Our laboratories count colonies on Petri dishes by hand, which ties up a technician for hours each day.
We need a benchtop colony-counting workstation that takes dishes from a loaded stock, photographs and counts each one, and stores it again.

1. Volume is 60 machines a year. Production cost should stay under €25,000 each, with at most €10,000 of tooling in total.
2. Dishes are 90 mm across with lids on, stack at 17.3 mm and weigh 30 g. It must take at least 60 in one loading, and have room for as many finished ones.
3. A load of 60 is done in 90 minutes, unattended.
4. Pictures show colonies from 0.3 mm, on clear and on opaque agar. The bar code on the dish's side wall is read however the dish is turned.
5. Finished dishes come off in batches of at most 4 kg.
6. It may take up 1,400 × 850 mm of bench and 1,400 mm of height, moving parts included, and weigh 110 kg loaded.
7. Handling payload is 0.5 kg, for calibration plates.
8. Staff work beside it. Contact with moving parts is either prevented or kept within ISO/TS 15066. A power cut must not drop a dish, and a trapped hand must be easy to free without mains.
9. It meets IEC 61010-1. Standing free, it must not tip when pushed with 20 % of its weight.
10. Supply is 230 V, at most 650 W, through an IEC C14 inlet. It needs network and USB sockets.
11. It carries our 13.3 inch touch screen: 310 × 185 × 9 mm, VESA 75, M4.
12. It is wiped down daily. No loose cables where hands and dishes move.

The designer's answer:

**Sixty dishes and a hand in the way**

Sixty dishes in one pile would stand 60 × 17.3 = 1,038 mm high. Three stacks of 22 hold 66 and are 381 mm high. Finished dishes go onto two lift-off trays of 36, one above the other. A full tray weighs about 3 kg: 1.1 kg of dishes, the rest plate and rods.

A guard would have to open for every loading and would enclose the whole bench area. I limit force and energy instead: 60 N of push and 0.25 J. A hand pressed onto an 8 mm rod end then meets 60 N / 0.503 cm² = 119 N/cm², where 190 are allowed. Near the rods' tips the arm slows to 50 mm/s, so an impact peaks at 60 + √(60² + 2 × 75,000 × 0.019) = 140 N, or 279 N/cm² of 380. The lift moves about 15 kg, counting what screw and rotor add, so it may run at √(2 × 0.25 / 15) = 0.18 m/s.

The worst structural case in use is the arm stretched out and pushing up under an obstacle. The arm and payload, about 8.6 kg, taken on the safe side at 0.55 m, give 46 N·m at the column. The push adds 60 N × 0.986 m = 59 N·m, so 105 N·m in all.

**Reaching stacks, imager and trays**

| Layout | Result |
|---|---|
| Gantry over the deck | Posts and a bridge stand where staff load; long open guides above the dishes |
| Bought six-axis collaborative arm | Takes most of the €25,000 at usual prices |
| Fixed column with three arm joints | One axis less, but for each way of gripping a dish the elbow has only two places, with none to spare for leading it round stacks, staff or a wall |
| **Turning column, lift, three arm joints** | Weight loads only the lift; the column's turn leaves the elbow a choice of ways |

The stacks stand at the left rear, the imager at the left front, the trays at the right front and the column behind them. The furthest place where the wrist works, at the imager, is 607 mm from the column's axis. The arm gives 166 + 340 + 280 = 786 mm. The fingers reach down outside the stack's rods, from above the rods to the lowest dish. That takes about 420 mm of lift; there are 574.

At the stacks the elbow bends forward, so that it stays over the deck; at the imager it bends to the left, clear of the trays. It changes over above the racks, where the arm passes through its straight position.

**A lift that closes behind itself**

A 16 × 20 ball screw drives a slide plate on two 15 mm rails. A toothed belt would be cheaper, but if it broke, the arm would fall past the motor's brake. The guide blocks stand 64 mm apart in height, so 105 N·m puts about 820 N on each of the four.

The carriage reaches the slide plate through two 3 mm cheeks in 4 mm slots, too narrow for a fingertip. At their screw holes and the notch for the cable, the two cheeks have 1,400 mm³ of section modulus. The 98 N·m there gives 70 MPa, well under the 240 MPa yield of 6061-T6.

**What each axis needs and gets**

| Axis | Needed | Available |
|---|---|---|
| Waist | 2.6 kg·m² to 0.4 rad/s in 0.5 s: 2.1 N·m | 18 N·m rated, limited to 13; size 25 strain wave gear, 50:1 |
| Lift | 84 N of weight + 5 N to accelerate | 0.64 N·m × 2π × 0.9 / 0.02 m = 181 N |
| Shoulder | 1.5 kg·m² to 0.5 rad/s in 0.5 s: 1.5 N·m | 6 N·m; size 17 |
| Elbow | 0.34 kg·m² to 1 rad/s in 0.5 s: 0.7 N·m | 3.5 N·m; size 14 |
| Wrist | 0.04 kg·m² to 2.5 rad/s in 0.5 s: 0.2 N·m | 1.5 N·m; size 14 |
| Each finger | 4.9 N / (2 × 0.5 friction) = 4.9 N | 23 N |

The three arm joints share one scheme: a flat motor, a 2:1 belt and a flat strain wave unit with its own crossed roller bearing. The belt puts the motor beside the gear, which keeps the links 40 and 42 mm high. Their axes are vertical, so they need no brakes. The lift has one: 1.3 N·m holds 408 N.

A self-locking worm gear closes both jaws through one pinion and two racks, so a power cut doesn't open them. Rubber pads grip the dish below its lid.

**Seeing colonies and finding the label**

The dish enters from the side onto a turning ring, which brings the label past a fixed reader 57 mm away. A backlight serves clear agar and a ring light opaque agar. Twenty megapixels over a field of about 100 × 150 mm give 36 pixels a millimetre, or 11 across a 0.3 mm colony.

**Sixty sets a year**

A casting die for one link would use up the whole tooling budget. The only special dies are for extrusions: spine, front strip and tray runners.

| Pieces | Material | Process, and what it asks |
|---|---|---|
| Deck, dish trays, rack shelf, hatch | 6061 plate | Laser, router, drill jig; flat outlines |
| Frame rails, spine, front strip, runners | 6063 | Extrusion; one section, milled only where things fit |
| Carriage, links, gripper body | 6061 | Milled from block; pockets open to one or two sides |
| Pedestal, turntable, joint flanges | 6061 | Turned; seats on one axis |
| Column shell, imager body | 5052 sheet | Laser, roll, bend; the imager's hood is welded on |
| Skirt | DC01 sheet | Laser, bend, weld |
| Arm covers, column cap, lead channel | PA12 | Nylon powder printing; no mould |
| Dish rods / fingers | 303 / 304 stainless | Turned bar / laser-cut plate |
| Stage ring | Acetal | Turned; its own plain bearing |

Motors, reducers, guides, screw, bearings, belts, optics, supplies and safety units are bought.

**Leads inside the joints**

Power, CAN and stop leads rise through the waist's hollow shaft. The stop lead ends at the lift's drive; power and CAN follow a drag chain up the lift, and pass the shoulder and elbow through hollow input shafts. In each link's root the lead lies in a three-turn coil, which winds like a clock spring. The wrist has a slip ring, so the gripper can make more than two turns each way.

**Building and opening it**

Frame, deck and racks come first. The waist is built up in its pedestal, and the lift aside on its own sole plate, then bolted on. Carriage, upper link, forearm and gripper follow, each put on open and then covered. The whole arm is lowered with its two pins into the deck and bolted from above. The electrics tray slides out at the right end, and the column's shell comes off sideways in two halves.

**Check against the brief**

| Need | Verdict |
|---|---|
| 1 Cost, tooling | Not costed; pieces, bought parts and dies must be priced before release. Milled, laser-cut and printed pieces and our own arm serve it |
| 2 Capacity | 66 in, 72 out. Reach into the lower tray under the upper one is to be tested |
| 3 Time | About 53 s a dish by adding up the moves, 8 s of it for taking the elbow across and back; to be tested |
| 4 Picture, code | To be tested |
| 5 Batch | Met, about 3 kg |
| 6 Space | Met at rest, 1,230 × 776 × 1,227 mm, and as the first cycle runs, 1,290 × 811 mm of bench. Open for the trays' front stacks: if the gripper turned by the front on its way there, as it does in that cycle, the dish would swing about 496 mm out from the deck's middle and the machine would take 375 + 496 = 871 mm. It must be taught to turn by the rear there. With the elbow bent rearward at the stacks, the arm would stand 116 mm behind the deck and the machine would take 811 + 116 = 927 mm, so it bends forward there |
| 6 Mass | 87 kg estimated with dishes; to be weighed |
| 7 Payload | Lift and fingers carry 0.5 kg at full reach, by the table above. Not shown for the shoulder's bearing: the worst push tilts it with 84 N × 0.384 m + 60 N × 0.82 m = 81 N·m, and flat units of size 17 usually allow only about 60 N·m. A larger unit must be fitted unless the maker allows 81 N·m |
| 8 Contact | By calculation a trapped hand meets 263 N of 280 allowed; a force test must confirm it. Faces are still open: they are allowed no impact, so a sensor must be added that stops the arm when someone leans in. Between the column's front strip and its shell a gap of about 6.6 mm stays open; a test finger must show that nothing moving is in reach there |
| 8 Power cut | Worm gear and brake hold. A button on the carriage frees the brake from a capacitor supply, but the other hand must lift 85 N, which nobody with a trapped hand can do alone. The lift needs a balancing spring; to be tested |
| 9 Stability | Loaded, 20 % of the weight is 171 N, and tipping takes 190 to 260 N at the column's top, by the arm's pose. With both trays off it takes 59 N × 493 mm / 1,227 mm = 24 N less: 166 N against 159 N, too close for an estimate. Ballast must go in at the front, and a push test must confirm it. The other tests of IEC 61010-1 are still to be done |
| 10 Supply | Supplies of 500 + 150 W, set to 45 V × 10 A + 24 V × 6 A = 594 W. At a usual 90 % efficiency that draws 660 W, so the drives' total current must be capped; draw at the inlet to be measured. C14, network and USB are fitted |
| 11 Screen | Met, VESA 75 |
| 12 Wiping | Met with a damp cloth; the column's two 4 mm slots and the gaps beside its front strip stay open |
| 12 Cables | Met. The lid sensor's 2 mm lead would run free for about 50 mm between gripper and finger, so it lies in a closed channel under the jaw and on the finger's inner face, which move together. The channel stays within the finger's outer face, and that passes the neighbouring stack's dishes with 116 − 45 − 62 = 9 mm. All other leads of the arm lie inside it |

**A tall column on feet set wide**

Stability is the main weak spot. The column stands 200 mm behind the deck's middle. With feet 232 mm from the middle, under the end rails, I estimate tipping at 115 to 185 N at the column's top, by the arm's pose; 20 % of the weight is 171 N. So the deck is 750 mm deep, and the legs stand under the long rails, 340 mm out to front and rear. That adds 853 N × 108 mm / 1,227 mm = 75 N, and the loaded machine tips at 190 to 260 N. To the sides the feet stand 480 mm out and the weight lies at most about 120 mm off the middle, which gives 853 N × 360 mm / 1,227 mm = 250 N.

A push test must confirm this before release, because the machine could fall on someone. Until then it must be strapped down: a wall stops only a backward tip.

design.py (build123d, millimetres) builds the pieces and their assembly, and ends with product, the parts list, where each made piece names the folder of its shop programs. Its other words: bodies: what moves as one, the first standing still; joins: how the copies of a body hold; joints: a tree, each at 0 in the pose drawn; stops: copies that meet at the end of a range; couples: gears, screws, belts and cables; cables: drawn only; order: each copy with the way it comes from, and how far; show: about six seconds of the product at work; yearly: how many are made in a year; spec: the ratings, loads, sizes and flows of such a product; drives: what moves each axis; tools: tool points with their payload; tolerances: datums, sizes and fits that matter, by piece. Part 1 of 6:

FILE: design.py
"""Benchtop colony-counting workstation: deck, five-axis column arm with gripper, dish racks and imager."""
import math
from collections import defaultdict, namedtuple
from contextlib import contextmanager
from functools import cache

from build123d import *


WAIST_ANGLE, SHOULDER_ANGLE, ELBOW_ANGLE, WRIST_ANGLE = 194, 36, 125, 37

# ---- Deck
DECK_L, DECK_W, DECK_T, DECK_Z = 1200, 750, 6, 200
SHEET, SKIRT_T, EDGE_BREAK = 1.5, 1.2, 0.3
SKIRT_L, SKIRT_W, SKIRT_H, SKIRT_R, SKIRT_LIP, PANEL_LIP = DECK_L - 2, DECK_W - 2, 144, 18, 13, 40
PROFILE, SLOT_DEPTH, SLOT_LIP, RAIL_Y, RAIL_L, END_X = 40, 12.2, 4, 340, 1100, 530  # 40 x 40 profile with slot 8; the outermost cross rails lie at END_X
FOOT_H, FOOT_X, FOOT_Y = 50, 480, RAIL_Y  # the legs stand under the long rails, so that the tall column doesn't tip
DECK_SCREWS = [(x, y) for y in (-RAIL_Y, RAIL_Y) for x in (-506, -200, 200, 506)]
PANEL_SCREW_X, PANEL_SCREW_YS, PLUG_AT, PLUG_D = 574, (-241, 0, 241), (-568, -172), 16
PORT_AT, WELL_AT, PORT_D, LID_D, LID_T, KNOB_SPAN = (-103, -206), (90, -206), 140, 192, 3, 160
SOCKET_Z, INLET_Y, INLET_SCREW, SOCKET_YS, SOCKET_D = 70, 90, 20, [22 - 39 * k for k in range(4)], 22
FAN_YS, FAN_Z, FAN_PITCH, STOP_Y = (-60, 100), 56, 71.5, -170  # fans and stop button on the right end's service plate
SERVICE_W, SERVICE_LOW, SERVICE_TOP, SERVICE_SCREWS = 432, 7.5, 101, [(y, z) for y in (-225, 225) for z in (20, 90)]  # the tray slides out here
TRAY_ENDS, TRAY_W, TRAY_T, TRAY_PLAY = (-426, 598.5), 420, 2, 0.6
RUNNER_ENDS, RUNNER_Y, RUNNER_XS, RUNNER_Z, RUNNER_T = (-445, 505), 195, (-430, 0, 430), 8, 4
SKIRT_EARTHS, TRAY_EARTH, DECK_EARTH = [(-480, y) for y in (140, 165, 190)], (-405, 165), (-440, 190)
HARNESS_DS, HARNESS_YS, HARNESS_AT, HARNESS_H, HARNESS_BIGHT = (5.5, 3), (7, -7), (395, -10), 10, 90  # the waist's two leads: their places in the clamp on the tray, its place and height, their bight's radius
TRAY_POSTS, TRAY_LIFT = [(x, y) for x in RUNNER_XS for y in (-RUNNER_Y, RUNNER_Y)], RUNNER_Z + RUNNER_T
UNITS = {  # on the tray: length, width, height, place
    "Motor supply": (232, 81, 31, (-270, 130)), "Logic supply": (159, 97, 30, (-300, 0)),
    "Computer": (200, 130, 50, (-280, -135)), "Network switch": (100, 70, 26, (-60, -135)),
    "Motion controller": (150, 100, 30, (120, -120)), "Safety relay": (99, 114, 23, (330, -120)),
    "Contactor": (77, 45, 56, (-85, 130)), "Backup contactor": (77, 45, 56, (25, 130)), "Fuse block": (100, 60, 36, (110, 10)),
    "Waist drive": (90, 60, 26, (170, 130)), "IO module": (110, 70, 26, (-60, 0)), "Shunt regulator": (94, 41, 35, (330, 60)),
    "Motion monitor": (100, 70, 26, (325, 135)), "Release supply": (90, 50, 30, (300, -12))}

# ---- Dishes and racks
DISH_D, DISH_H, ROD_D = 90, 17.3, 8
RACK_AT, RACK_L, RACK_W, RACK_SEAT, RACK_TRAY, TIER = (297, -153), 204, 320, 3, 5, 206
RACK_STACKS = [(x, y) for x in (-53, 53) for y in (-117, 0, 117)]
RACK_RODS, RACK_DISHES, RACK_ROD_L, HANDLE_POST_L, HANDLE_T = (84, 60), 6, 113, 129, 3
RACK_CLEAR, PIN_D, PIN_H = 95, 8, 22  # lids to 94 mm pass; each tray is set down over two pointed pins
RACK_PINS, UPRIGHT_Y, UPRIGHT_W, UPRIGHT_T, SHELF_T = [(0, -117), (0, 117)], 191, 40, 10, 6
SEAT_SCREWS, UPRIGHT_SCREWS = [(-20, -58), (20, 58)], [(-12, 12.5), (12, 12.5)]
TALL_AT, TALL_L, TALL_W, TALL_T = (-406, 176), 124, 336, 6
TALL_STACKS, TALL_RODS, TALL_DISHES, TALL_ROD_L, TIE_Z = [(0, y) for y in (-116, 0, 116)], (90, 48), 22, 394, 280
TALL_KNOBS, TALL_SCREWS = [(-52, 159), (-52, -159)], [(0, -58), (0, 58)]
SEAT_RIB_YS, SEAT_RIB_L, SEAT_RIB_W = (-46, 46), 100, 8  # they stiffen the stack seat's floor and bear the base

# ---- Imager and screen
IMAGER_AT, IMAGER_L, IMAGER_W, IMAGER_LOW, IMAGER_TOP, IMAGER_R = (-408.5, -223.5), 333, 224, 12, 376, 30
IMAGER_FEET, IMAGER_CABLE = [(x, y) for x in (-137, 137) for y in (-62, 62)], (-85, 0)
END_T, HATCH_Z, HATCH_SCREWS = 6, 265, [(y, z) for y in (-95, 95) for z in (280, 360)]
HATCH_STOP = (-40, 335)  # y, z of the operator's stop button: at the front beside the screen, above the arm's way in
OPENING_W, OPENING_TOP = 156, 205  # a hand has 44 mm between the gripper and the loading opening's edge
OPTIC_T, OPTIC_X, OPTIC_BACK, OPTIC_W, OPTIC_SCREW = 8, 70, -54, 120, 45  # optical chassis; the code reader stands 57 from the dish
BASE_Z, STAGE_Z, LIGHT_Z, CAMERA_Z, READER_Z = IMAGER_LOW + SHEET, 82, 210, 310, 104
LIGHT_D, LIGHT_BORE, LIGHT_PCD, LIGHT_PLUGS = 110, 58, 98, [(-46, -12), (-46, 12)]
RING_LIGHT_D, RING_LED_R = 160, 73  # the lid mirrors these lamps at a radius of 50, outside the dish
JOURNAL_D, STAGE_RIM, STAGE_BORE, STAGE_H, SEAT_T = 96, 102, 88, 8, 3  # the stage turns the dish past the code reader
STAGE_PLAY = 0.5  # on the journal's diameter, since acetal grows more than the shelf when warm
STAGE_FLANGE, STAGE_SINK, KEEPER_PCD = 108, 1.7, 114.5  # two washers keep its flange down, with 0.2 of play
STAGE_MOTOR, STAGE_PULLEY, STAGE_BELT = (-10, 36), 12, (2, 5, 0.8)  # belt: height over the shelf, width, thickness
EYE_ANGLE, EYE_GAP, EYE_AT, EYE_POST = 40, 10, (13, -6.5), 10  # the dish sensor: the way it looks, its gap to the dish's wall, its lenses from its screw, its pillar
SCREEN_X, SCREEN_W, SCREEN_H, SCREEN_T, SCREEN_TILT, VESA = -428, 310, 185, 9, 17, 75
STAND_Y, STAND_T, STAND_W, STAND_FOOT, STAND_RISE = -399, 2, 80, 94, 116
STAND_SCREWS = [(-25, 84), (25, 84)]  # they lie just behind the front rail
ANGLE_T, ANGLE_W, ANGLE_FOOT, ANGLE_H, ANGLE_SCREW_X, ANGLE_SCREW_Z, ANGLE_PITCH = 2, 110, 24, 44, 16, 34, 90  # the imager's bracket

# ---- Pedestal and waist; heights from the deck
COLUMN_AT, COLUMN_R = (297, 200), 88
FLANGE_D, FLANGE_H, FLANGE_PCD, FLANGE_SEAT, PEDESTAL_PCD, PEDESTAL_H = 216, 16, 197, 5, 166, 125
PEDESTAL_DOWELS = [(0, -80), (0, 80)]
WEB_Z, SLEW_Z, SLEW_H, SLEW_D, SLEW_BORE, SLEW_PCDS = 88, 109, 15, 120, 55, (65, 105)  # crossed roller bearing RU85
SLEW_RACE, SLEW_SHOULDER, SLEW_SINK_D, SLEW_SINK = 85, 93, 9.5, 5.4  # its inner ring is tapped M5, its outer ring counterbored
SPLINE_Z, SPLINE_PCD, CUP_Z, CUP_PCD = 78, 75, 105, 30  # strain wave gear size 25
HOUSING_Z, HOUSING_PCD, STATOR_Z, STATOR_D, STATOR_H, CAP_T = 36, 58, 44, 50, 18, 6
ROTOR_BEARINGS, ROTOR_FLOAT, ENCODER_PCD = (32, 65), 1, 44  # the lower bearing locates the rotor, whose collar stays clear of the upper one
FLOOR_Z, TABLE_T, RIM_H, TABLE_SLOT = 142, 15.5, 22, 112.5
WAIST_SWING, WAIST_MIDDLE, WAIST_STOP_R = 175, 270, 81.5
STOP_D, STOP_SEAT, STOP_GROOVE = 6, 11, 4  # the pins that end the swing of waist, shoulder and elbow
FELT_T, WAIST_SEAL, SEAL_SEAT = 2, (150, 142), 0.3  # a felt ring, squeezed by a tenth

# ---- Column; heights from the turntable's floor, x toward the arm
SHELL_T, SHELL_MOUTH, SHELL_TOP, SHELL_SLOPE, SHELL_CORNER = 2, 31, 811, 18, 45
SHELL_SCREW_Z, SHELL_LOW_SCREWS, SHELL_TOP_SCREWS, SHELL_SEAM = 12, (60, 150), (145, 170), 0.3  # on each half; the seam is at the rear
CAP_R, CAP_TOP, CAP_SLOPE, CAP_WALL, CAP_POST = 74, 866, 15, 3, 12
CAP_SCREWS = [(45, 828), (96, 849)]  # angle to each side, height
CAP_CORNER, CAP_EDGE = 10, 5
STRIP_X, STRIP_W, STRIP_T, STRIP_PORTS = 61, 104, 2.5, [(53.5, -8.5), (53.5, 8.5)]
STRIP_SLOT, SLOT_OVERRUN = (32, 36), 8  # for the carriage's cheeks; 4 mm keeps a fingertip out (ISO 13857)
GLOW_Z, GLOW_L, GLOW_W = 404, 432, 5
SPINE_H, SPINE_FRONT, SPINE_BACK, SPINE_IN, SPINE_OUT, SPINE_WALL = 708, 12, -50, 28, 52, 4
SPINE_PORTS = [(x, y) for x in (-3, -43) for y in (-45, 45)]
SPINE_DOWELS, DOWEL_SEAT, RAIL_SHOULDER = [(6, -46), (6, 46)], 6.5, 2.5  # they set the screw's two bearings in line with the rails
SOLE_T, SOLE_SINK, SOLE_SCREWS = 12, 6.5, [(x, side * y) for x, y in ((-60, 28), (40, 42)) for side in (-1, 1)]  # the plate that the lift is built on
GUIDE_Y, GUIDE_L, GUIDE_Z, GUIDE_HOLES = 40, 690, 15, [15 + 60 * k for k in range(12)]  # 15 mm rails
SCREW_X, SCREW_LEAD, NUT_PCD, HEAD_T, MOUNT_H, LIFT_PCD, LIFT_SHAFT = -18, 20, 38, 12, 35, 70, 30  # 60 mm motor frame
SUPPORT_Z, SUPPORT_FLANGE, SUPPORT_L, SUPPORT_D, SUPPORT_PCD, MOUNT_BOSS = 671, 10, 27, 34, 42, 52  # support unit FK10
LIFT_RANGE, BUFFER_X, BUFFER_D, BUFFER_H = (-322, 252), 40.5, 16, 20  # a buffer gives 3 mm at the bottom and 5 at the top when the lift runs into it
LIFT_DRIVE_AT, LIFT_DRIVE_PITCH, CHAIN_FIXED, CHAIN_MOVING = (-23, 470), 92, (-24, 400), (30, 10)  # x, z

# ---- Carriage; heights from its underside
SHOULDER_X, CARRIAGE_Z, CARRIAGE_R, CARRIAGE_H, CARRIAGE_STEP = 166, 709, 53, 78, 26
CARRIAGE_HALF, CARRIAGE_LEDGE = 42, 39
CHEEK_IN, CHEEK_OUT, CHEEK_SCREW_X, CHEEK_SCREW_ZS, CHEEK_CABLE = 32.5, 35.5, 51, (32, 44, 70), (49, 62)  # the flat cable passes between the last two heights
CHEEK_PLAY, CHEEK_BAND = 0.1, 0.02  # the cheeks slip over the slide plate's ribs; each of these four faces is held within the band
FLAT_W, FLAT_T, FLAT_BEND, DUCT_X, DUCT_WALL = 10, 1.2, 5, 55, 0.8  # the flat cable, and the closed duct that takes it through the strip's slot
FLAT_CLAMP_T, FLAT_CLAMP_SCREW = 6, 10.5  # it grips the cable on the slide plate's edge
RELEASE_AT, RELEASE_D = (-65, 58), 12  # the button that frees the lift's brake: along the carriage's right flank, and height
CARRIAGE_CROWN = 5
SLIDE_BACK, SLIDE_FRONT, SLIDE_W, SLIDE_LOW, SLIDE_TOP, BLOCK_ZS, BLOCK_PITCH = 36, 45, 120, -25, 80, (-4, 60), 26
BRACKET_Z, BRACKET_H = -2, 30
BRACKET_SCREWS = [(y, BRACKET_Z + z) for y in (-7, 7) for z in (7, 23)]
SHOULDER_BOARD, SHOULDER_BOARD_Z, CARRIAGE_BOSSES = -27, 45, [(45.5, 0), (-94, -34.5)]

# ---- Links; heights from their undersides
WALL, LID, GAP, NECK_H, NECK_PCD, NECK_PILOT, NECK_FLOOR = 3, 2, 1.5, 32, 84, 76, 6
Link = namedtuple("Link", "length root tip height board bosses")
UPPER = Link(340, 53, 49, 42, 150, [(70, -41), (70, 41), (283, -38), (283, 38)])
FORE = Link(280, 49, 47.5, 40, 130, [(66, -38), (66, 38), (226, -38), (226, 38)])
ROOT_DECK, ROOT_POCKET, ROOT_CAP, ROOT_CAP_PCD, CABLE_WAY = 14, 80, 95, 87, 18
COVER_X, POCKET_X, CROWN_X, CROWN_H = 55, 58, 41, 10  # the covers end clear of the joint above them, and lift off with the arm straight
# A flat strain wave unit with its own crossed roller bearing: outside, height, screws in each ring, their circle; the output's spigot and circle;
# the wave generator's outside, bore and circle
Gear = namedtuple("Gear", "size outside height screws pcd spigot output_pcd wave wave_bore wave_pcd")
GEAR_14, GEAR_17 = Gear(14, 70, 15.5, 8, 64, 49, 43, 35.5, 11, 17), Gear(17, 80, 16.5, 12, 74, 59, 52, 42.5, 15, 21)
# A joint: its unit; the lip that this stands on; the next link's screws as count, circle, size; swing; the radius of the stop pin; the encoder's track radius and its head's angle;
# the belt's teeth and centres; the motor's height, and 1 if its shaft points down
Joint = namedtuple("Joint", "name gear lip flange_screws swing stop_r track_r head_angle teeth span motor_h hangs")
SHOULDER = Joint("Shoulder", GEAR_17, 9, (6, 36, 4), 100, 46.5, 39, -15, 75, 71.5, 29, 1)
ELBOW = Joint("Elbow", GEAR_14, 18, (4, 31.5, 4), 164, 42, 33.5, 0, 100, 109.2, 23.5, 1)
WRIST = Joint("Wrist", GEAR_14, 5, (4, 31.5, 3), 960, 41, 33.5, -22.5, 75, 71.5, 18.5, -1)
GEAR_RATIO = 51  # a 50:1 unit whose flexspline stands still
# Heights from the lip
SPIGOT_Z, WAVE_H, INPUT_D, INPUT_BORE, INPUT_BEARING, INPUT_FLOAT, GEAR_CAP_T = -2, 5, 10, 7.5, (10, 19, 5), 0.2, 4.5
FLANGE_RECESS, TUBE_D, TUBE_L, PLUG_HOLE = 5.5, 6.5, 54.5, 16
TRACK_W, TRACK_T, TRACK_SINK, HEAD_L, HEAD_W, HEAD_SINK, AIR_GAP, TAIL_WAY = 6, 2, 1.5, 12, 8, 2, 0.4, 4.1  # the absolute encoder across each arm joint
BUS_D, COIL_R, COIL_TURNS, COIL_LOW = 4, 30, 3, 3  # the bus lead's coil in a link's root, with the joint straight
CLIP_W, CLIP_T, CLIP_OFFSET, CLIP_Z, CLIP_REACH, ROOT_CLIP = 6, 2, 7, 3, 23.5, (53, -3.5)  # the P-clips at both ends of the length that twists
CLIP_POSTS = {GEAR_17: (0, 35), GEAR_14: (129, 25)}  # the side that the lead comes from, and the pillar under its upper clip
WRIST_TIP, RING_POST, RING_D, RING_L = 24, 39.5, 12.5, 14  # the forearm's solid end, and the slip ring
GUARD_Y, GUARD_W, GUARD_POST, GUARD_PILLAR = 18, 9, (-105, 26), 25  # the slip ring's arm carries its wires past the wrist's drive
TIE_XS, TIE_W, TIE_T, TIE_NOTCH, WIRE_D = (-95, -66, -42), 2.5, 0.8, 1, 1
BEARING_W, TIGHT = 7, 0.01  # TIGHT: the interference of a pressed bearing ring
# The belt from each motor to its unit, HTD 3M
BELT_PITCH, BELT_BACK, BELT_W, MOTOR_TEETH, INPUT_TEETH = 3, 1.15, 6, 18, 36
PLATE_T, PLATE_BELT, PLATE_SLIDE, PLATE_SCREWS, MOTOR_D, MOTOR_PCD = 3, 4.5, 2, [(x, y) for x in (-14, 14) for y in (-26, 26)], 43, 23
BOARD_L, BOARD_W, BOARD_T, BOARD_Z, BOARD_HOLES = 64, 40, 1.6, 10, [(x, y) for x in (-28, 28) for y in (-16, 16)]
BUS_IN, BUS_OUT, MOTOR_PLUG, ENCODER_PLUG, SENSOR_PLUG, TAIL_PLUG = (-24.5, 7), (25, 5), (-9, -10.4), (7, -13), (18, -13), (7, -15.3)

# ---- Gripper; heights from its top
GRIP_H, GRIP_NOSE, GRIP_HALF, GRIP_ROOF, GRIP_BOSS, TOOL_X = 42, 130, 56, 7, 11, 200
GRIP_SCREWS, GRIP_BOARD = [(-41.5, 0), (46, -46), (46, 46)], (10, 0)
JAW_X, JAW_Y, JAW_RANGE, JAW_Z, JAW_T, JAW_REACH = 108, 29, (-17, 10), -15, 6, 23
JAW_RAILS, JAW_RAIL_HOLES, JAW_RACK_HOLES, FINGER_SCREW_XS = (-10.5, 7.5), (-45, -15, 15, 45), (2, 8), (135.5, 142.5)
GEAR_X, GEAR_MODULE, GEAR_TEETH, GEAR_SCREWS, RACK_LINE = 76, 0.5, 24, [(-6, 6), (6, -6)], 9.5
FINGER_T, FINGER_LOW, SENSOR_AT, PAD_T = 6, -61, (174, -28), 4
SENSOR_REACH = 30  # the lid sensor's lenses lie this far inside the finger, over the dish
FINGER_KEY = 1  # the jaw's edge sits this deep in a groove of the finger, and keeps it level

# ---- Threads and screws; every screw in the column and the arm takes medium threadlocker
PITCH = {2: 0.4, 2.5: 0.45, 3: 0.5, 4: 0.7, 5: 0.8, 6: 1, 8: 1.25, 10: 1.5, 12: 1.75}
CLEAR = {2: 2.4, 2.5: 2.9, 3: 3.4, 4: 4.5, 5: 5.5, 6: 6.6, 8: 9, 12: 13}
CAP_HEAD = {2: 3.8, 2.5: 4.5, 3: 5.5, 4: 7, 5: 8.5, 6: 10, 8: 13}
UP, DOWN, EAST, WEST, NORTH, SOUTH = (0, 0, 1), (0, 0, -1), (1, 0, 0), (-1, 0, 0), (0, 1, 0), (0, -1, 0)
# A diamond pin by the hole that it locates: its shank, its head across the two lands, and their width. It takes up 0.04 or 0.06 each way toward its round dowel
Diamond = namedtuple("Diamond", "shank head land")
DIAMOND, DIAMOND_SHANK_L, DIAMOND_HEAD_L, DIAMOND_SEAT, DIAMOND_TIGHT = {4: Diamond(5, 3.98, 1), 6: Diamond(8, 5.97, 1.5)}, 5.8, 5, 6, 0.02
CLINCH_D, BIG_CLINCH_D, CUT = 5.4, 10.5, Mode.SUBTRACT  # the holes of the M4 and M8 clinch nuts


# ======== Patterns and features

def polar(r, angle, x=0, y=0):
    return (x + r * math.cos(math.radians(angle)), y + r * math.sin(math.radians(angle)))


def circle_of(count, pcd, start=0, x=0, y=0):
    return [polar(pcd / 2, start + 360 * k / count, x, y) for k in range(count)]


def corners(dx, dy, x=0, y=0):
    return [(x + i * dx / 2, y + j * dy / 2) for i in (-1, 1) for j in (-1, 1)]


def shifted(points, x, y=0):
    return [(u + x, v + y) for u, v in points]


def at(points, z):
    return [(x, y, z) for x, y in points]


def both_sides(half):
    """An outline from its half on +y."""
    return half + [(p[0], -p[1], *p[2:]) for p in half[::-1]]


def either_side(angles):
    return [side * angle for angle in angles for side in (-1, 1)]


def outline(points):
    """A flat face through corners (x, y) or (x, y, radius)."""
    ends = []
    for before, p, after in zip(points[-1:] + points[:-1], points, points[1:] + points[:1]):
        here = Vector(*p[:2])
        if len(p) == 2:
            ends.append((here, None, here))
            continue
        a, b = ((Vector(*q[:2]) - here).normalized() for q in (before, after))
        half = math.radians(a.get_angle(b)) / 2
        run, rise = p[2] / math.tan(half), p[2] / math.sin(half) - p[2]
        ends.append((here + a * run, here + (a + b).normalized() * rise, here + b * run))
    edges = []
    for (start, middle, end), following in zip(ends, ends[1:] + ends[:1]):
        if middle is not None:
            edges.append(Edge.make_three_point_arc(start, middle, end))
        if (following[0] - end).length > 1e-6:
            edges.append(Edge.make_line(end, following[0]))
    return Face(Wire(edges))


def lozenge(r0, r1, length):
    """Two circles on the x axis and their tangents."""
    angle = math.degrees(math.acos((r0 - r1) / length))
    a, b, c, d = polar(r0, angle), polar(r0, -angle), polar(r1, -angle, length), polar(r1, angle, length)
    return Face(Wire([Edge.make_three_point_arc(a, (-r0, 0), b), Edge.make_line(b, c),
                      Edge.make_three_point_arc(c, (length + r1, 0), d), Edge.make_line(d, a)]))


def teardrop(r, half):
    """A circle whose tangents run to the first of these corners on +y, and on round the others."""
    x, y = half[0][:2]
    angle = math.degrees(math.atan2(y, x) + math.copysign(math.acos(r / math.hypot(x, y)), x))
    with BuildSketch() as shape:
        Circle(r)
        points = both_sides([polar(r, angle), *half])
        add(outline(points[::-1] if x > 0 else points))
    return shape.sketch


def prism(face, low, high, mode=Mode.ADD, plane=Plane.XY):
    extrude(plane.offset(low) * face, amount=high - low, dir=plane.z_dir, mode=mode)


def block(x0, x1, y0, y1, z0, z1, r=0, mode=Mode.ADD):
    prism(outline([(x, y, r)[:3 if r else 2] for x, y in ((x0, y0), (x1, y0), (x1, y1), (x0, y1))]), z0, z1, mode)


def plate(length, width, z0, z1, r=0, mode=Mode.ADD):
    block(-length / 2, length / 2, -width / 2, width / 2, z0, z1, r, mode)


def disc(d, low, high, spots=((0, 0),), mode=Mode.ADD, plane=Plane.XY):
    add([plane * Pos(x, y, low) * Solid.make_cylinder(d / 2, high - low) for x, y in spots], mode=mode)


def slot(a, b, width, low, high, mode=CUT, plane=Plane.XY):
    turn = math.degrees(math.atan2(b[1] - a[1], b[0] - a[0]))
    prism(Pos(*a) * Rot(0, 0, turn) * lozenge(width / 2, width / 2, math.dist(a, b)), low, high, mode, plane)


def arc_slot(r, start, end, width, low, high):
    with BuildSketch() as shape:
        SlotArc(Edge.make_three_point_arc(*(polar(r, a) for a in (start, (start + end) / 2, end))), width)
    prism(shape.sketch, low, high, CUT)


def turned(profile, mode=Mode.ADD):
    """A body of revolution about z from corners (r, z)."""
    revolve(Plane.XZ * outline(profile), Axis.Z, mode=mode)


def ring_profile(outside, bore, low, high, edge=0.3):
    a, b = bore / 2, outside / 2
    return [(a + edge, low), (b - edge, low), (b, low + edge), (b, high - edge), (b - edge, high), (a + edge, high), (a, high - edge), (a, low + edge)]


def hole(spots, d, depth, way=DOWN, kind="plain"):
    """Holes from their mouths along way. plain: flat-ended or through; reamed: H7 down to the drill's point; sunk: for the countersunk screw Md;
    tap, blind tap: thread Md; seat, blind seat: H7 with a lead-in; pin: H7 with a drilled run-out."""
    r, core = d / 2, (d - PITCH.get(d, 0)) / 2
    if kind == "sunk":
        side = [(1.13 * d, 0), (CLEAR[d] / 2, 1.13 * d - CLEAR[d] / 2), (CLEAR[d] / 2, depth), (0, depth)]
    elif kind == "blind tap":
        side = [(r, 0), (r, depth), (core, depth), (core, depth + 3 * PITCH[d]), (0, depth + 3 * PITCH[d] + 0.6 * core)]
    elif kind == "reamed":
        side = [(r, 0), (r, depth), (0, depth + 0.6 * r)]
    elif kind == "pin":
        side = [(r, 0), (r, depth), (r - 0.1, depth), (r - 0.1, depth + 1), (0, depth + 1 + 0.6 * (r - 0.1))]
    elif "seat" in kind:
        side = [(r + 0.3, 0), (r, 0.3), (r, depth), (0, depth)]
    else:
        side = [(r, 0), (r, depth), (0, depth)]
    cutter = Solid.revolve(Plane.XZ * outline([(0, 0), *side]), 360, Axis.Z)
    add([Plane(spot, z_dir=way) * cutter for spot in spots], mode=CUT)


def outermost(part, *ways):
    """The edges of the faces that lie furthest along these ways."""
    return [edge for way in ways for edge in part.faces().sort_by(Axis((0, 0, 0), way))[-1].edges()]


def rims(part):
    """The outer edges of its lowest and its highest face."""
    faces = part.faces().sort_by(Axis.Z)
    return faces[0].outer_wire().edges() + faces[-1].outer_wire().edges()


def break_edges(edges):
    """Cut edges that a hand meets."""
    chamfer(edges, EDGE_BREAK)


def radial_holes(r, angles, z, d, depth, kind="plain"):
    for angle in angles:
        hole([(*polar(r, angle), z)], d, depth, (*polar(-1, angle), 0), kind)


def female(d, spots, depth, way=DOWN, pitch=None):
    """The tapped holes of a bought part, for the parts list."""
    return [{"male": False, "d": d, "pitch": pitch or PITCH[d], "from": list(p), "to": list(Vector(p) + Vector(way) * depth)} for p in spots]


def male(d, spot, length, way=DOWN, pitch=None):
    return [dict(female(d, [spot], length, way, pitch)[0], male=True)]


# ======== Standard parts

@cache
def make_screw(kind, d, length):
    """Cap: ISO 4762; Button: ISO 7380; Flat: ISO 10642; Set: ISO 4026."""
    r, tip = d / 2, 0.12 * d
    head = {"Cap": lambda: [(r, 0), (CAP_HEAD[d] / 2, 0), (CAP_HEAD[d] / 2, 0.9 * d), (CAP_HEAD[d] / 2 - 0.1 * d, d), (0, d)],
            "Button": lambda: [(r, 0), (0.95 * d, 0), (0.95 * d, 0.08 * d), (0.8 * d, 0.32 * d), (0.42 * d, 0.55 * d), (0, 0.55 * d)],
            "Flat": lambda: [(r, -0.62 * d), (1.12 * d, 0), (0, 0)],
            "Set": lambda: [(r, 0), (0, 0)]}[kind]()
    top = head[-1][1]
    with BuildPart() as part:
        turned([(0, -length), (r - tip, -length), (r, tip - length), *head])
        prism(outline(circle_of(6, d * {"Cap": 0.92, "Set": 0.58}.get(kind, 0.72))), top - 0.4 * d, top, CUT)
    return part.part


@cache
def make_dowel(d, length):
    with BuildPart() as part:
        turned([(0, 0), (0.4 * d, 0), (d / 2, 0.1 * d), (d / 2, length - 0.1 * d), (0.4 * d, length), (0, length)])
    return part.part


@cache
def make_diamond_pin(d):
    """The second pin of a pair. Its shank lies under z = 0, kept in by the piece that it locates; its head bears only along x, and is free along y, the line to the round dowel."""
    (shank, head, land), low, top, tip = DIAMOND[d], -DIAMOND_SHANK_L, DIAMOND_HEAD_L, 0.1 * d
    r, x = (shank + DIAMOND_TIGHT) / 2, math.sqrt(head ** 2 - land ** 2) / 2
    with BuildPart() as part:
        turned([(0, low), (r - tip, low), (r, low + tip), (r, 0), (head / 2, 0), (head / 2, top - 2 * tip), (head / 2 - tip, top), (0, top)])
        for turn in (0, 180):
            for side in (-1, 1):
                prism(Rot(0, 0, turn) * Pos(x, side * land / 2) * Rot(0, 0, side * 60) * outline([(0, -d), (d, -d), (d, d), (0, d)]), 0, top, CUT)
    return part.part


@cache
def make_nut(d, flats, height):
    with BuildPart() as part:
        prism(outline(circle_of(6, flats / math.cos(math.pi / 6))), 0, height)
        hole([(0, 0, height)], d, height)
    return part.part


@cache
def make_ring(outside, bore, height):
    with BuildPart() as part:
        turned(ring_profile(outside, bore, 0, height, min(0.3, (outside - bore) / 8)))
    return part.part


def make_inner_ring(bore, outside, width):
    return make_ring(bore + 0.32 * (outside - bore), bore, width)


@cache
def make_outer_ring(bore, outside, width):
    """The outer ring with balls and seals."""
    return make_ring(outside, bore + 0.32 * (outside - bore) + 0.1, width)


@cache
def make_clinch_nut(d, shank, outside, height):
    with BuildPart() as part:
        turned([(d / 2, -0.9), (shank / 2, -0.9), (shank / 2, 0), (outside / 2, 0), (outside / 2, height), (d / 2, height)])
    return part.part


@cache
def make_standoff(length):
    """Hexagon pillar M3, stud below."""
    with BuildPart() as part:
        prism(outline(circle_of(6, 6.35)), 0, length)
        disc(3, -4, 0)
        hole([(0, 0, length)], 3, min(7, length - 1))
    return part.part


@cache
def make_insert():
    with BuildPart() as part:
        turned([(1.5, -4), (2, -4), (2, 0), (1.5, 0)])
    return part.part


@cache
def make_thumb_screw(length):
    with BuildPart() as part:
        turned([(0, -length), (2, -length), (2, 0), (4, 0), (3, 6), (6, 6), (6, 9), (5.5, 9.5), (0, 9.5)])
    return part.part


@cache
def make_tube_bush():
    with BuildPart() as part:
        turned([(4.5, 0, 0.5), (6, 0), (6, 1), (5.5, 1), (5.5, 8), (4.5, 8)])
    return part.part


@cache
def make_grommet():
    """For a 20 mm hole in sheet."""
    with BuildPart() as part:
        turned([(7, -1.5), (11.5, -1.5), (11.5, 0), (10, 0), (10, SHEET), (11.5, SHEET), (11.5, 3), (7, 3)])
    return part.part


@cache
def make_blanking_plug():
    r = PLUG_D / 2
    with BuildPart() as part:
        turned([(0, -1), (r - 2, -1), (r - 2, -DECK_T - 2.5), (r - 0.5, -DECK_T - 2.5), (r + 0.7, -DECK_T), (r, -DECK_T), (r, 0), (r + 1.5, 0), (r + 1.5, 0.5), (r + 0.5, 1), (0, 1)])
    return part.part


# ======== Deck

FLANGE_BOLTS = circle_of(6, FLANGE_PCD, 30, *COLUMN_AT)
NUT_BOLTS = FLANGE_BOLTS[1::3]  # these two take clinch nuts in the deck, the other four slot nuts in the cross rails
CROSS_XS = [-220, FLANGE_BOLTS[2][0], FLANGE_BOLTS[0][0]]
CROSS_L = 2 * RAIL_Y - PROFILE
LEG_H = SKIRT_H - PROFILE - SKIRT_T
PANEL_SCREWS = [(x, y) for x in (-PANEL_SCREW_X, PANEL_SCREW_X) for y in PANEL_SCREW_YS]
KNOBS = [(0, -KNOB_SPAN / 2), (0, KNOB_SPAN / 2)]
ANGLE_AT, ANGLE_YS = (IMAGER_AT[0] + IMAGER_L / 2 + END_T, IMAGER_AT[1]), (-ANGLE_PITCH / 2, ANGLE_PITCH / 2)
ANGLE_FEET = [(ANGLE_SCREW_X, y) for y in ANGLE_YS]
UPRIGHT_FEET = [(x, side * (UPRIGHT_Y - y)) for side in (-1, 1) for x, y in UPRIGHT_SCREWS]


@cache
def make_deck_plate():
    with BuildPart() as part:
        plate(DECK_L, DECK_W, -DECK_T, 0, 4)
        disc(LID_D, -LID_T, 0, [WELL_AT], CUT)
        disc(PORT_D, -DECK_T, 0, [PORT_AT], CUT)  # service port
        break_edges(outermost(part, UP, DOWN))
        disc(60, -DECK_T, 0, [COLUMN_AT], CUT)  # cable ways
        disc(24, -DECK_T, 0, shifted([IMAGER_CABLE], *IMAGER_AT), CUT)
        hole(at(DECK_SCREWS, 0), 5, DECK_T, kind="sunk")
        hole(at(PANEL_SCREWS, 0), 4, DECK_T, kind="sunk")
        hole(at([p for p in FLANGE_BOLTS if p not in NUT_BOLTS], 0), CLEAR[8], DECK_T)
        hole(at(NUT_BOLTS, 0), BIG_CLINCH_D, DECK_T, kind="seat")
        hole(at([PLUG_AT], 0), PLUG_D, DECK_T)
        hole(at(shifted(PEDESTAL_DOWELS, *COLUMN_AT) + shifted(IMAGER_FEET[2:], *IMAGER_AT), 0), 6, DECK_T, kind="seat")
        hole(at(shifted(KNOBS, *PORT_AT) + shifted(SEAT_SCREWS + UPRIGHT_FEET, *RACK_AT) + shifted(TALL_SCREWS, *TALL_AT)
                + shifted(STAND_SCREWS, SCREEN_X, STAND_Y) + shifted(ANGLE_FEET, *ANGLE_AT) + [DECK_EARTH], 0), 4, DECK_T, kind="tap")
    return part.part


@cache
def make_port_lid():
    with BuildPart() as part:
        disc(LID_D, 0, LID_T)
        hole(at(KNOBS, LID_T), CLEAR[4], LID_T)
    return part.part


def profile_section():
    """The outline and voids of the frame's slotted profile."""
    h, lip, floor = PROFILE / 2, PROFILE / 2 - SLOT_LIP, PROFILE / 2 - SLOT_DEPTH
    side = [(h, -h, 2), (h, -4.1), (lip, -4.1), (lip, -10), (13, -10), (floor, -4.5), (floor, 4.5), (13, 10), (lip, 10), (lip, 4.1), (h, 4.1)]
    points = []
    for _ in range(4):
        points += side
        side = [(-p[1], p[0], *p[2:]) for p in side]
    with BuildSketch() as section:
        add(outline(points))
        Circle(3.4, mode=CUT)
        with Locations(*corners(30, 30)):
            RectangleRounded(5.5, 5.5, 1, mode=CUT)
    return section.sketch


@cache
def make_long_rail():
    bolts = [(x, PROFILE / 2, 0) for x in (-END_X, *CROSS_XS, END_X)]
    with BuildPart() as part:
        prism(profile_section(), -RAIL_L / 2, RAIL_L / 2, plane=Plane.YZ)
        hole(bolts, CLEAR[8], PROFILE, SOUTH)
        hole(bolts, 15, SLOT_DEPTH, SOUTH)
        hole([(x, 0, PROFILE / 2) for x in (-FOOT_X, FOOT_X)], CLEAR[8], PROFILE)
        for way in (UP, DOWN):  # for the legs' screws, from both faces, since the front rail is turned over
            hole([(x, 0, -way[2] * PROFILE / 2) for x in (-FOOT_X, FOOT_X)], 15, SLOT_DEPTH, way)
    return part.part


@cache
def make_cross_rail():
    with BuildPart() as part:
        prism(profile_section(), -CROSS_L / 2, CROSS_L / 2, plane=Plane.YZ)
        hole([(CROSS_L / 2, 0, 0)], 8, 20, WEST, "tap")
        hole([(-CROSS_L / 2, 0, 0)], 8, 20, EAST, "tap")
    return part.part


@cache
def make_slot_nut(d):
    with BuildPart() as part:
        prism(outline([(-6, -5.5), (6, -5.5), (7, -3), (7, 0), (3.9, 0), (3.9, 1.5), (-3.9, 1.5), (-3.9, 0), (-7, 0), (-7, -3)]), -11, 11, plane=Plane.YZ)
        hole([(0, 0, 1.5)], d, 7)
    return part.part


@cache
def make_leg():
    with BuildPart() as part:
        turned([(0, 0), (14.5, 0), (15, 0.5), (15, LEG_H - 0.5), (14.5, LEG_H), (0, LEG_H)])
        hole([(0, 0, LEG_H)], 8, 20, kind="blind tap")
        hole([(0, 0, 0)], 12, 24, UP, "blind tap")
    return part.part


@cache
def make_foot():
    with BuildPart() as part:
        turned([(0, 0), (23, 0), (25, 2), (25, 5), (24.5, 5), (24.5, 5.5), (25, 5.5), (25, 9), (24, 9), (24, 10), (25, 10), (25, FOOT_H), (6, FOOT_H), (6, FOOT_H + 22), (0, FOOT_H + 22)])
    return part.part


def trough(width, low, top, r):
    """A section that is round at its two lower corners."""
    return outline([(-width / 2, top), (-width / 2, low, r), (width / 2, low, r), (width / 2, top)])


@cache
def make_skirt():
    w, t, lip = SKIRT_W / 2, SKIRT_T, SKIRT_W / 2 - SKIRT_LIP
    outer = [(lip, SKIRT_H - t), (lip, SKIRT_H), (w, SKIRT_H, 2 * t), (w, 0, SKIRT_R)]
    inner = [(w - t, t, SKIRT_R - t), (w - t, SKIRT_H - t, t)]
    other_side = lambda points: [(-p[0], *p[1:]) for p in points[::-1]]
    with BuildPart() as part:
        prism(outline(outer + other_side(outer) + other_side(inner) + inner), t - SKIRT_L / 2, SKIRT_L / 2 - t, plane=Plane.YZ)
        for k in range(16):  # air inlet
            slot((-560, 14 * k - 105), (-470, 14 * k - 105), 6, 0, t)
        break_edges(part.faces().sort_by(Axis.Z)[0].inner_wires().edges())
        hole(at(corners(2 * FOOT_X, 2 * FOOT_Y), t), CLEAR[12], t)
        hole(at(TRAY_POSTS + SKIRT_EARTHS, t), 7.1, t)
    return part.part


def end_panel(inward):
    """Its outer face is x = 0; the lip turns toward inward."""
    t = SKIRT_T
    with BuildPart() as part:
        prism(trough(SKIRT_W, 0, SKIRT_H - 2 * t, SKIRT_R), min(0, inward * t), max(0, inward * t), plane=Plane.YZ)
        lip = [(0, SKIRT_H - 2 * t), (0, SKIRT_H, 2 * t), (PANEL_LIP, SKIRT_H), (PANEL_LIP, SKIRT_H - t), (t, SKIRT_H - t, t), (t, SKIRT_H - 2 * t)]
        prism(outline([(inward * p[0], *p[1:]) for p in lip]), 15 - SKIRT_W / 2, SKIRT_W / 2 - 15, plane=Plane.XZ)
        break_edges([edge for edge in outermost(part, (-inward, 0, 0)) if edge.center().Z < SKIRT_H - 3 * t])
        hole([(inward * (SKIRT_L / 2 - PANEL_SCREW_X), y, SKIRT_H) for y in PANEL_SCREW_YS], CLINCH_D, t)
    return part.part


def upright_rectangle(width, low, high, r):
    return outline([(-width / 2, low, r), (width / 2, low, r), (width / 2, high, r), (-width / 2, high, r)])


def socket_cutouts(low, high):
    prism(outline(both_sides([(INLET_Y - 22, 14, 2), (INLET_Y + 22, 14, 2)])).moved(Pos(0, SOCKET_Z)), low, high, CUT, Plane.YZ)
    hole([(low, y, SOCKET_Z) for y in SOCKET_YS], SOCKET_D + 0.3, high - low, EAST)
    hole([(low, INLET_Y, SOCKET_Z + z) for z in (-INLET_SCREW, INLET_SCREW)], CLEAR[3], high - low, EAST)


@cache
def make_left_panel():
    with BuildPart() as part:
        add(end_panel(1))
        socket_cutouts(0, SKIRT_T)
    return part.part


@cache
def make_right_panel():
    with BuildPart() as part:
        add(end_panel(-1))
        prism(upright_rectangle(SERVICE_W, SERVICE_LOW, SERVICE_TOP, 2), -SKIRT_T, 0, CUT, Plane.YZ)
        hole([(0, y, z) for y, z in SERVICE_SCREWS], CLINCH_D, SKIRT_T, WEST)
    return part.part


FAN_SCREWS = [p for fan in FAN_YS for p in corners(FAN_PITCH, FAN_PITCH, fan, FAN_Z)]


@cache
def make_service_plate():
    with BuildPart() as part:
        prism(upright_rectangle(SERVICE_W + 36, SERVICE_LOW - 5, SERVICE_TOP + 6, 4), 0, SKIRT_T, plane=Plane.YZ)
        for fan in FAN_YS:
            for z in range(-28, 29, 8):
                half = round(math.sqrt(35 ** 2 - z ** 2))
                slot((fan - half, FAN_Z + z), (fan + half, FAN_Z + z), 5, 0, SKIRT_T, plane=Plane.YZ)
        break_edges(outermost(part, EAST))
        hole([(0, STOP_Y, SOCKET_Z)], SOCKET_D + 0.3, SKIRT_T, EAST)
        hole([(0, y, z) for y, z in SERVICE_SCREWS + FAN_SCREWS], CLEAR[4], SKIRT_T, EAST)
    return part.part


@cache
def make_connector_plate():
    with BuildPart() as part:
        prism(outline([(y, SOCKET_Z + z, 2) for y, z in both_sides([(-122, 25), (122, 25)])]), -1, 0, plane=Plane.YZ)
        break_edges(outermost(part, WEST))
        socket_cutouts(-1, 0)
    return part.part


@cache
def make_mains_inlet():
    """IEC 60320 C14 with switch, fuse and filter; its flange lies behind the panel on z = 0."""
    with BuildPart() as part:
        plate(50, 48, -4, 0, 4)
        plate(43.4, 27.4, -48, 3, 2)
        prism(outline([(-19, -8), (5, -8), (5, 4), (1, 8), (-15, 8), (-19, 4)]), -12, 3, CUT)
        for x, y in ((-14, -2), (-7, 2), (0, -2)):
            block(x - 1, x + 1, y - 2, y + 2, -12, 0)
        block(9, 19, -9, 9, 3, 4.5, 1)
        hole([(0, y, 0) for y in (-INLET_SCREW, INLET_SCREW)], 3, 4)
    return part.part


@cache
def make_panel_socket():
    with BuildPart() as part:
        turned([(0, -28), (9, -28), (9, -14), (SOCKET_D / 2, -14), (SOCKET_D / 2, 0), (12.5, 0), (12.5, 1), (10, 1.5), (10, -6), (0, -6)])
        plate(13, 6, -14, -6, mode=CUT)
    return part.part


@cache
def make_stop_button():
    with BuildPart() as part:
        turned([(0, -42), (10.5, -42), (10.5, -14), (SOCKET_D / 2, -14), (SOCKET_D / 2, 0), (15, 0), (15, 8), (9, 8), (9, 16), (20, 16), (20, 26, 6), (0, 28)])
    return part.part


@cache
def make_fan():
    with BuildPart() as part:
        plate(80, 80, 0, 25, 4)
        disc(76, 0, 25, mode=CUT)
        disc(32, 2, 25)
        plate(78, 4, 22, 25)
        plate(4, 78, 22, 25)
        for angle in range(0, 360, 60):
            add(Rot(0, 0, angle) * Pos(25, 0, 11) * Rot(40, 0, 0) * Solid.make_box(22, 20, 1, Plane((-11, -10, -0.5))))
        hole(at(corners(FAN_PITCH, FAN_PITCH), 0), 4, 12, UP)
    return part.part


def unit_screws(name):
    length, _, _, (x, y) = UNITS[name]
    return [(x - length / 2 - 6, y), (x + length / 2 + 6, y)]


UNIT_SCREWS = [p for name in UNITS for p in unit_screws(name)]


@cache
def make_electrics_tray():
    """It slides in its runners up to their far screws, and the service plate keeps it there."""
    with BuildPart() as part:
        block(*TRAY_ENDS, -TRAY_W / 2, TRAY_W / 2, 0, TRAY_T, 8)
        block(410, 530, -165, 165, 0, TRAY_T, 12, CUT)
        slot((565, -40), (565, 40), 32, 0, TRAY_T)  # for the hand
        hole(at(UNIT_SCREWS + [TRAY_EARTH, HARNESS_AT], TRAY_T), CLINCH_D, TRAY_T)
    return part.part


@cache
def make_harness_clamp():
    """It keeps the waist's twist off the terminals. Base and lid are drawn as one, and the leads run along x"""
    with BuildPart() as part:
        plate(12, 26, 0, HARNESS_H, 2)
        for d, y in zip(HARNESS_DS, HARNESS_YS):
            disc(d, -6, 6, [(y, HARNESS_H / 2)], CUT, Plane.YZ)
        hole([(0, 0, HARNESS_H)], CLEAR[4], HARNESS_H)
    return part.part


def runner_section():
    """A base, a wall and a lip over the tray's edge; y = 0 is the line of its screws."""
    wall, gap = TRAY_W / 2 - RUNNER_Y + TRAY_PLAY, RUNNER_T + TRAY_T + TRAY_PLAY
    return outline([(-8, 0), (wall + 3, 0), (wall + 3, gap + 2), (wall - 6, gap + 2), (wall - 6, gap), (wall, gap), (wall, RUNNER_T), (-8, RUNNER_T)])


def tray_runner(side):
    with BuildPart() as part:
        prism(runner_section() if side > 0 else runner_section().mirror(Plane.YZ), *RUNNER_ENDS, plane=Plane.YZ)
        hole([(RUNNER_XS[0], 0, RUNNER_T)], CLEAR[4], RUNNER_T)
        hole([(x, 0, RUNNER_T) for x in RUNNER_XS[1:]], 4, RUNNER_T, kind="sunk")
    return part.part


@cache
def make_rear_runner():
    return tray_runner(1)


@cache
def make_front_runner():
    return tray_runner(-1)


@cache
def make_earth_lug():
    with BuildPart() as part:
        prism(Rot(0, 0, 180) * lozenge(4.5, 2, 12), 0, 0.8)
        hole([(0, 0, 0.8)], 4.3, 0.8)
    return part.part


@cache
def make_unit(length, width, height):
    """A bought electric unit in its case, with two ears, cooling ribs and a row of sockets on top."""
    with BuildPart() as part:
        plate(length, width, 0, height - 5, 2)
        plate(length + 24, min(width, 40), 0, 2, 3)
        block(8 - length / 2, length / 2 - 8, width / 2 - 12, width / 2 - 2, height - 5, height)
        for y in range(4 - int(width / 2), int(width / 2) - 18, 12):
            block(4 - length / 2, length / 2 - 4, y, y + 3, height - 5, height - 1)
        hole([(x, 0, 2) for x in (-length / 2 - 6, length / 2 + 6)], CLEAR[4], 2)
    return part.part


# ======== Dish racks

RACK_ROD_SPOTS = [p for x, y in RACK_STACKS for p in corners(*RACK_RODS, x, y)]
HANDLE_SPOTS = [(x, y) for x, y in RACK_ROD_SPOTS if abs(x) < 20 and abs(y) < 100]
GUIDE_SPOTS = [p for p in RACK_ROD_SPOTS if p not in HANDLE_SPOTS]
TALL_ROD_SPOTS = [p for x, y in TALL_STACKS for p in corners(*TALL_RODS, x, y)]
UPRIGHT_H = RACK_SEAT + TIER - SHELF_T
SHELF_SCREWS = corners(24, 2 * UPRIGHT_Y)


@cache
def make_petri_dish():
    """Dish and lid, closed."""
    r = DISH_D / 2
    with BuildPart() as part:
        turned([(0, 0), (r - 2, 0), (r - 2, 9.5), (r, 9.5), (r, DISH_H), (0, DISH_H)])
    return part.part


@cache
def make_rack_seat():
    with BuildPart() as part:
        plate(RACK_L, RACK_W, 0, RACK_SEAT, 8)
        break_edges(outermost(part, UP))
        hole(at(SEAT_SCREWS, RACK_SEAT), 4, RACK_SEAT, kind="sunk")
        hole(at(RACK_PINS, 0), 4, RACK_SEAT, UP, "sunk")
    return part.part


@cache
def make_rack_tray():
    with BuildPart() as part:
        plate(RACK_L, RACK_W, 0, RACK_TRAY, 8)
        disc(50, 0, RACK_TRAY, RACK_STACKS, CUT)
        break_edges(outermost(part, UP, DOWN))
        hole(at(RACK_ROD_SPOTS, 0), 4, RACK_TRAY, UP, "sunk")
        hole(at(RACK_PINS[:1], 0), PIN_D + 0.2, RACK_TRAY, UP)
        slot(*((0, RACK_PINS[1][1] + y) for y in (-1, 1)), PIN_D + 0.3, 0, RACK_TRAY)
    return part.part


def rod_profile(length, domed=True):
    """A dome leads a dish in, and has no edge or point that could pierce a hand."""
    r = ROD_D / 2
    tip = [(r, length, r)] if domed else [(r, length - 0.3), (r - 0.3, length)]
    return [(0, 0), (r - 0.3, 0), (r, 0.3), *tip, (0, length)]


@cache
def make_guide_rod():
    with BuildPart() as part:
        turned(rod_profile(RACK_ROD_L))
        hole([(0, 0, 0)], 4, 9, UP, "blind tap")
    return part.part


@cache
def make_tray_pin():
    """Its point finds a tray that is set down 3 mm aside; a tray that is tilted jams on its shank."""
    r = PIN_D / 2
    with BuildPart() as part:
        turned([(0, 0), (r - 0.3, 0), (r, 0.3), (r, PIN_H - 8), (1, PIN_H), (0, PIN_H)])
        hole([(0, 0, 0)], 4, 9, UP, "blind tap")
    return part.part


@cache
def make_handle_post():
    with BuildPart() as part:
        turned(rod_profile(HANDLE_POST_L, domed=False))
        hole([(0, 0, 0)], 4, 9, UP, "blind tap")
        hole([(0, 0, HANDLE_POST_L)], 3, 7, kind="blind tap")
    return part.part

@cache
def make_rack_handle():
    with BuildPart() as part:
        plate(35, 188, 0, HANDLE_T, 4)
        disc(RACK_CLEAR, 0, HANDLE_T, RACK_STACKS, CUT)  # the dishes pass here
        for y in (-58, 58):
            slot((0, y - 8), (0, y + 8), 25, 0, HANDLE_T)
        hole(at(HANDLE_SPOTS, HANDLE_T), CLEAR[3], HANDLE_T)
    return part.part


@cache
def make_upright():
    t = UPRIGHT_T / 2
    with BuildPart() as part:
        prism(outline([(-t, 0), (19, 0), (19, 5), (t, 5), (t, UPRIGHT_H), (-t, UPRIGHT_H)]), -UPRIGHT_W / 2, UPRIGHT_W / 2, plane=Plane.YZ)
        hole(at(UPRIGHT_SCREWS, 0), CLEAR[4], 5, UP)
        hole([(x, 0, UPRIGHT_H) for x, _ in SHELF_SCREWS[::2]], 5, 12, kind="blind tap")
    return part.part


@cache
def make_rack_shelf():
    with BuildPart() as part:
        plate(98, 2 * UPRIGHT_Y + 18, 0, SHELF_T, 3)
        break_edges(outermost(part, UP, DOWN))
        hole(at(SHELF_SCREWS, SHELF_T), 5, SHELF_T, kind="sunk")
        hole(at(RACK_PINS, 0), 4, SHELF_T, UP, "sunk")
    return part.part


@cache
def make_stack_seat():
    with BuildPart() as part:
        plate(TALL_L + 8, TALL_W + 8, 0, TALL_T, 5)
        plate(TALL_L + 10, TALL_W - 40, TALL_T - 2, TALL_T, mode=CUT)
        break_edges(part.edges().group_by(Axis.Z)[-1] + part.edges().filter_by(Axis.Y).group_by(Axis.Z)[1])
        for y in SEAT_RIB_YS:
            block(-SEAT_RIB_L / 2, SEAT_RIB_L / 2, y - SEAT_RIB_W / 2, y + SEAT_RIB_W / 2, TALL_T - 2, TALL_T, 3)
        hole(at(TALL_SCREWS, TALL_T - 2), 4, TALL_T - 2, kind="sunk")
        hole(at(TALL_KNOBS, TALL_T), 4, TALL_T, kind="tap")
    return part.part


@cache
def make_stack_base():
    with BuildPart() as part:
        plate(TALL_L, TALL_W, 0, TALL_T, 5)
        disc(50, 0, TALL_T, TALL_STACKS, CUT)
        break_edges(outermost(part, UP, DOWN))
        hole(at(TALL_ROD_SPOTS, 0), 4, TALL_T, UP, "sunk")
        hole(at(TALL_KNOBS, 0), CLEAR[4], TALL_T, UP)
    return part.part


@cache
def make_tall_rod():
    with BuildPart() as part:
        turned(rod_profile(TALL_ROD_L))
        hole([(0, 0, 0)], 4, 9, UP, "blind tap")
        hole([(-ROD_D / 2, 0, TIE_Z)], 3, ROD_D, EAST, "tap")
    return part.part


@cache
def make_tie_bar():
    with BuildPart() as part:
        plate(TALL_RODS[1] + 12, 11, 0, 3, 2)
        hole([(x, 0, 3) for x in (-TALL_RODS[1] / 2, TALL_RODS[1] / 2)], CLEAR[3], 3)
    return part.part


# ======== Imager and screen

IMAGER_END = IMAGER_L / 2
LIGHT_POSTS = circle_of(3, LIGHT_PCD, 0, OPTIC_X)
CAMERA_SCREWS, ANGLE_SCREWS = corners(38, 38), [(y, ANGLE_SCREW_Z) for y in ANGLE_YS]
SCREEN_CABLE = (SCREEN_X - IMAGER_AT[0], 111)  # x, z in the front wall, behind the middle of the screen
END_SCREWS, BACK_SCREWS = ([(y, z + OPTIC_T / 2) for y in (-OPTIC_SCREW, OPTIC_SCREW) for z in levels] for levels in ((BASE_Z, STAGE_Z, LIGHT_Z), (STAGE_Z, LIGHT_Z, CAMERA_Z)))
STAGE_MOTOR_SCREWS, STAGE_SET_SCREW = corners(23, 23), (2, 0, 6)  # NEMA 11
STAGE_KEEPERS = circle_of(2, KEEPER_PCD, -25)
BACK_FEET = [(OPTIC_BACK - OPTIC_T / 2, y) for y in (-OPTIC_SCREW, OPTIC_SCREW)]
READER_SCREWS = [(y, READER_Z) for y in (-12, 12)]
SEAT_SENSOR = polar(-EYE_AT[1], EYE_ANGLE + 90, *polar(-(DISH_D / 2 - 2 + EYE_GAP + EYE_AT[0]), EYE_ANGLE))  # from the stage's axis


@cache
def make_imager_body():
    t, top = SHEET, IMAGER_TOP - SHEET
    with BuildPart() as part:
        prism(trough(IMAGER_W, IMAGER_LOW, top, IMAGER_R), t - IMAGER_END, IMAGER_END, plane=Plane.YZ)
        prism(trough(IMAGER_W - 2 * t, IMAGER_LOW + t, top, IMAGER_R - t), -IMAGER_END, IMAGER_END, CUT, Plane.YZ)
        prism(outline([(t - IMAGER_END, top - t), (2 * t - IMAGER_END, top), (t - IMAGER_END, top)]), -IMAGER_W, IMAGER_W, CUT, Plane.XZ)
        for k in range(8):  # vents in the rear wall
            slot((-130, 270 + 10 * k), (-50, 270 + 10 * k), 4, -IMAGER_W / 2, t - IMAGER_W / 2, plane=Plane.XZ)
        break_edges(part.faces().sort_by(Axis.Y)[-1].inner_wires().edges())
        hole(at(IMAGER_FEET, BASE_Z), CLEAR[6], t)
        hole(at([IMAGER_CABLE], BASE_Z), 20, t)
        hole([(SCREEN_CABLE[0], -IMAGER_W / 2, SCREEN_CABLE[1])], 20, t, NORTH)
    return part.part


@cache
def make_imager_hood():
    t, x, top = SHEET, -IMAGER_END, IMAGER_TOP
    with BuildPart() as part:
        prism(trough(IMAGER_W, IMAGER_LOW, top - 2 * t, IMAGER_R), x, x + t, plane=Plane.YZ)
        prism(outline([(x, top - 2 * t), (x, top, 2 * t), (-x, top), (-x, top - t), (x + t, top - t, t), (x + t, top - 2 * t)]), -IMAGER_W / 2, IMAGER_W / 2, plane=Plane.XZ)
        break_edges([edge for edge in outermost(part, WEST) if edge.center().Z < top - 3 * t])  # the break runs on over the bend and along the roof
    return part.part


@cache
def make_imager_end():
    with BuildPart() as part:
        prism(trough(IMAGER_W, IMAGER_LOW, IMAGER_TOP, IMAGER_R), 0, END_T, plane=Plane.YZ)
        for width, low, high in ((OPENING_W, STAGE_Z + 14, OPENING_TOP), (160, HATCH_Z + 6, 366)):  # the loading opening, and the hatch to camera and lens
            prism(upright_rectangle(width, low, high, 6), 0, END_T, CUT, Plane.YZ)
        break_edges(outermost(part, EAST))
        hole([(END_T, y, z) for y, z in END_SCREWS], 4, END_T, WEST, "sunk")
        hole([(END_T, y, z) for y, z in HATCH_SCREWS + ANGLE_SCREWS], 4, END_T, WEST, "tap")
    return part.part


@cache
def make_imager_bracket():
    """It keeps the imager down on its dowels."""
    t = ANGLE_T
    with BuildPart() as part:
        prism(outline([(0, 0, 2 * t), (ANGLE_FOOT, 0), (ANGLE_FOOT, t), (t, t, t), (t, ANGLE_H), (0, ANGLE_H)]), -ANGLE_W / 2, ANGLE_W / 2, plane=Plane.XZ)
        hole(at(ANGLE_FEET, t), CLEAR[4], t)
        hole([(t, y, z) for y, z in ANGLE_SCREWS], 5, t, WEST)
    return part.part


@cache
def make_imager_hatch():
    w = IMAGER_W / 2
    with BuildPart() as part:
        prism(outline([(-w, HATCH_Z, 8), (w, HATCH_Z, 8), (w, IMAGER_TOP, 4), (-w, IMAGER_TOP, 4)]), 0, END_T, plane=Plane.YZ)
        hole([(END_T, y, z) for y, z in HATCH_SCREWS], 4, END_T, WEST, "sunk")
        hole([(END_T, *HATCH_STOP)], SOCKET_D + 0.3, END_T, WEST)
    return part.part


@cache
def make_imager_foot():
    with BuildPart() as part:
        disc(30, 0, IMAGER_LOW)
        disc(6, IMAGER_LOW, IMAGER_LOW + 9)
        hole([(0, 0, 0)], 6.2, 9, UP)
    return part.part


def edge_threads(x, way):
    hole([(x, y, OPTIC_T / 2) for y in (-OPTIC_SCREW, OPTIC_SCREW)], 4, 10, way, "blind tap")


@cache
def make_optics_base():
    with BuildPart() as part:
        block(-150, IMAGER_END, -78, 78, 0, OPTIC_T)
        block(-125, OPTIC_BACK - OPTIC_T - 6, -50, 50, 0, OPTIC_T, 12, CUT)
        block(OPTIC_BACK + 8, 25, -60, 60, 0, OPTIC_T, 12, CUT)
        hole(at(IMAGER_FEET, OPTIC_T), 6, OPTIC_T, kind="tap")
        hole(at(LIGHT_POSTS, OPTIC_T), 3, OPTIC_T, kind="tap")
        hole(at(BACK_FEET, 0), 4, OPTIC_T, UP, "sunk")
        edge_threads(IMAGER_END, WEST)
    return part.part
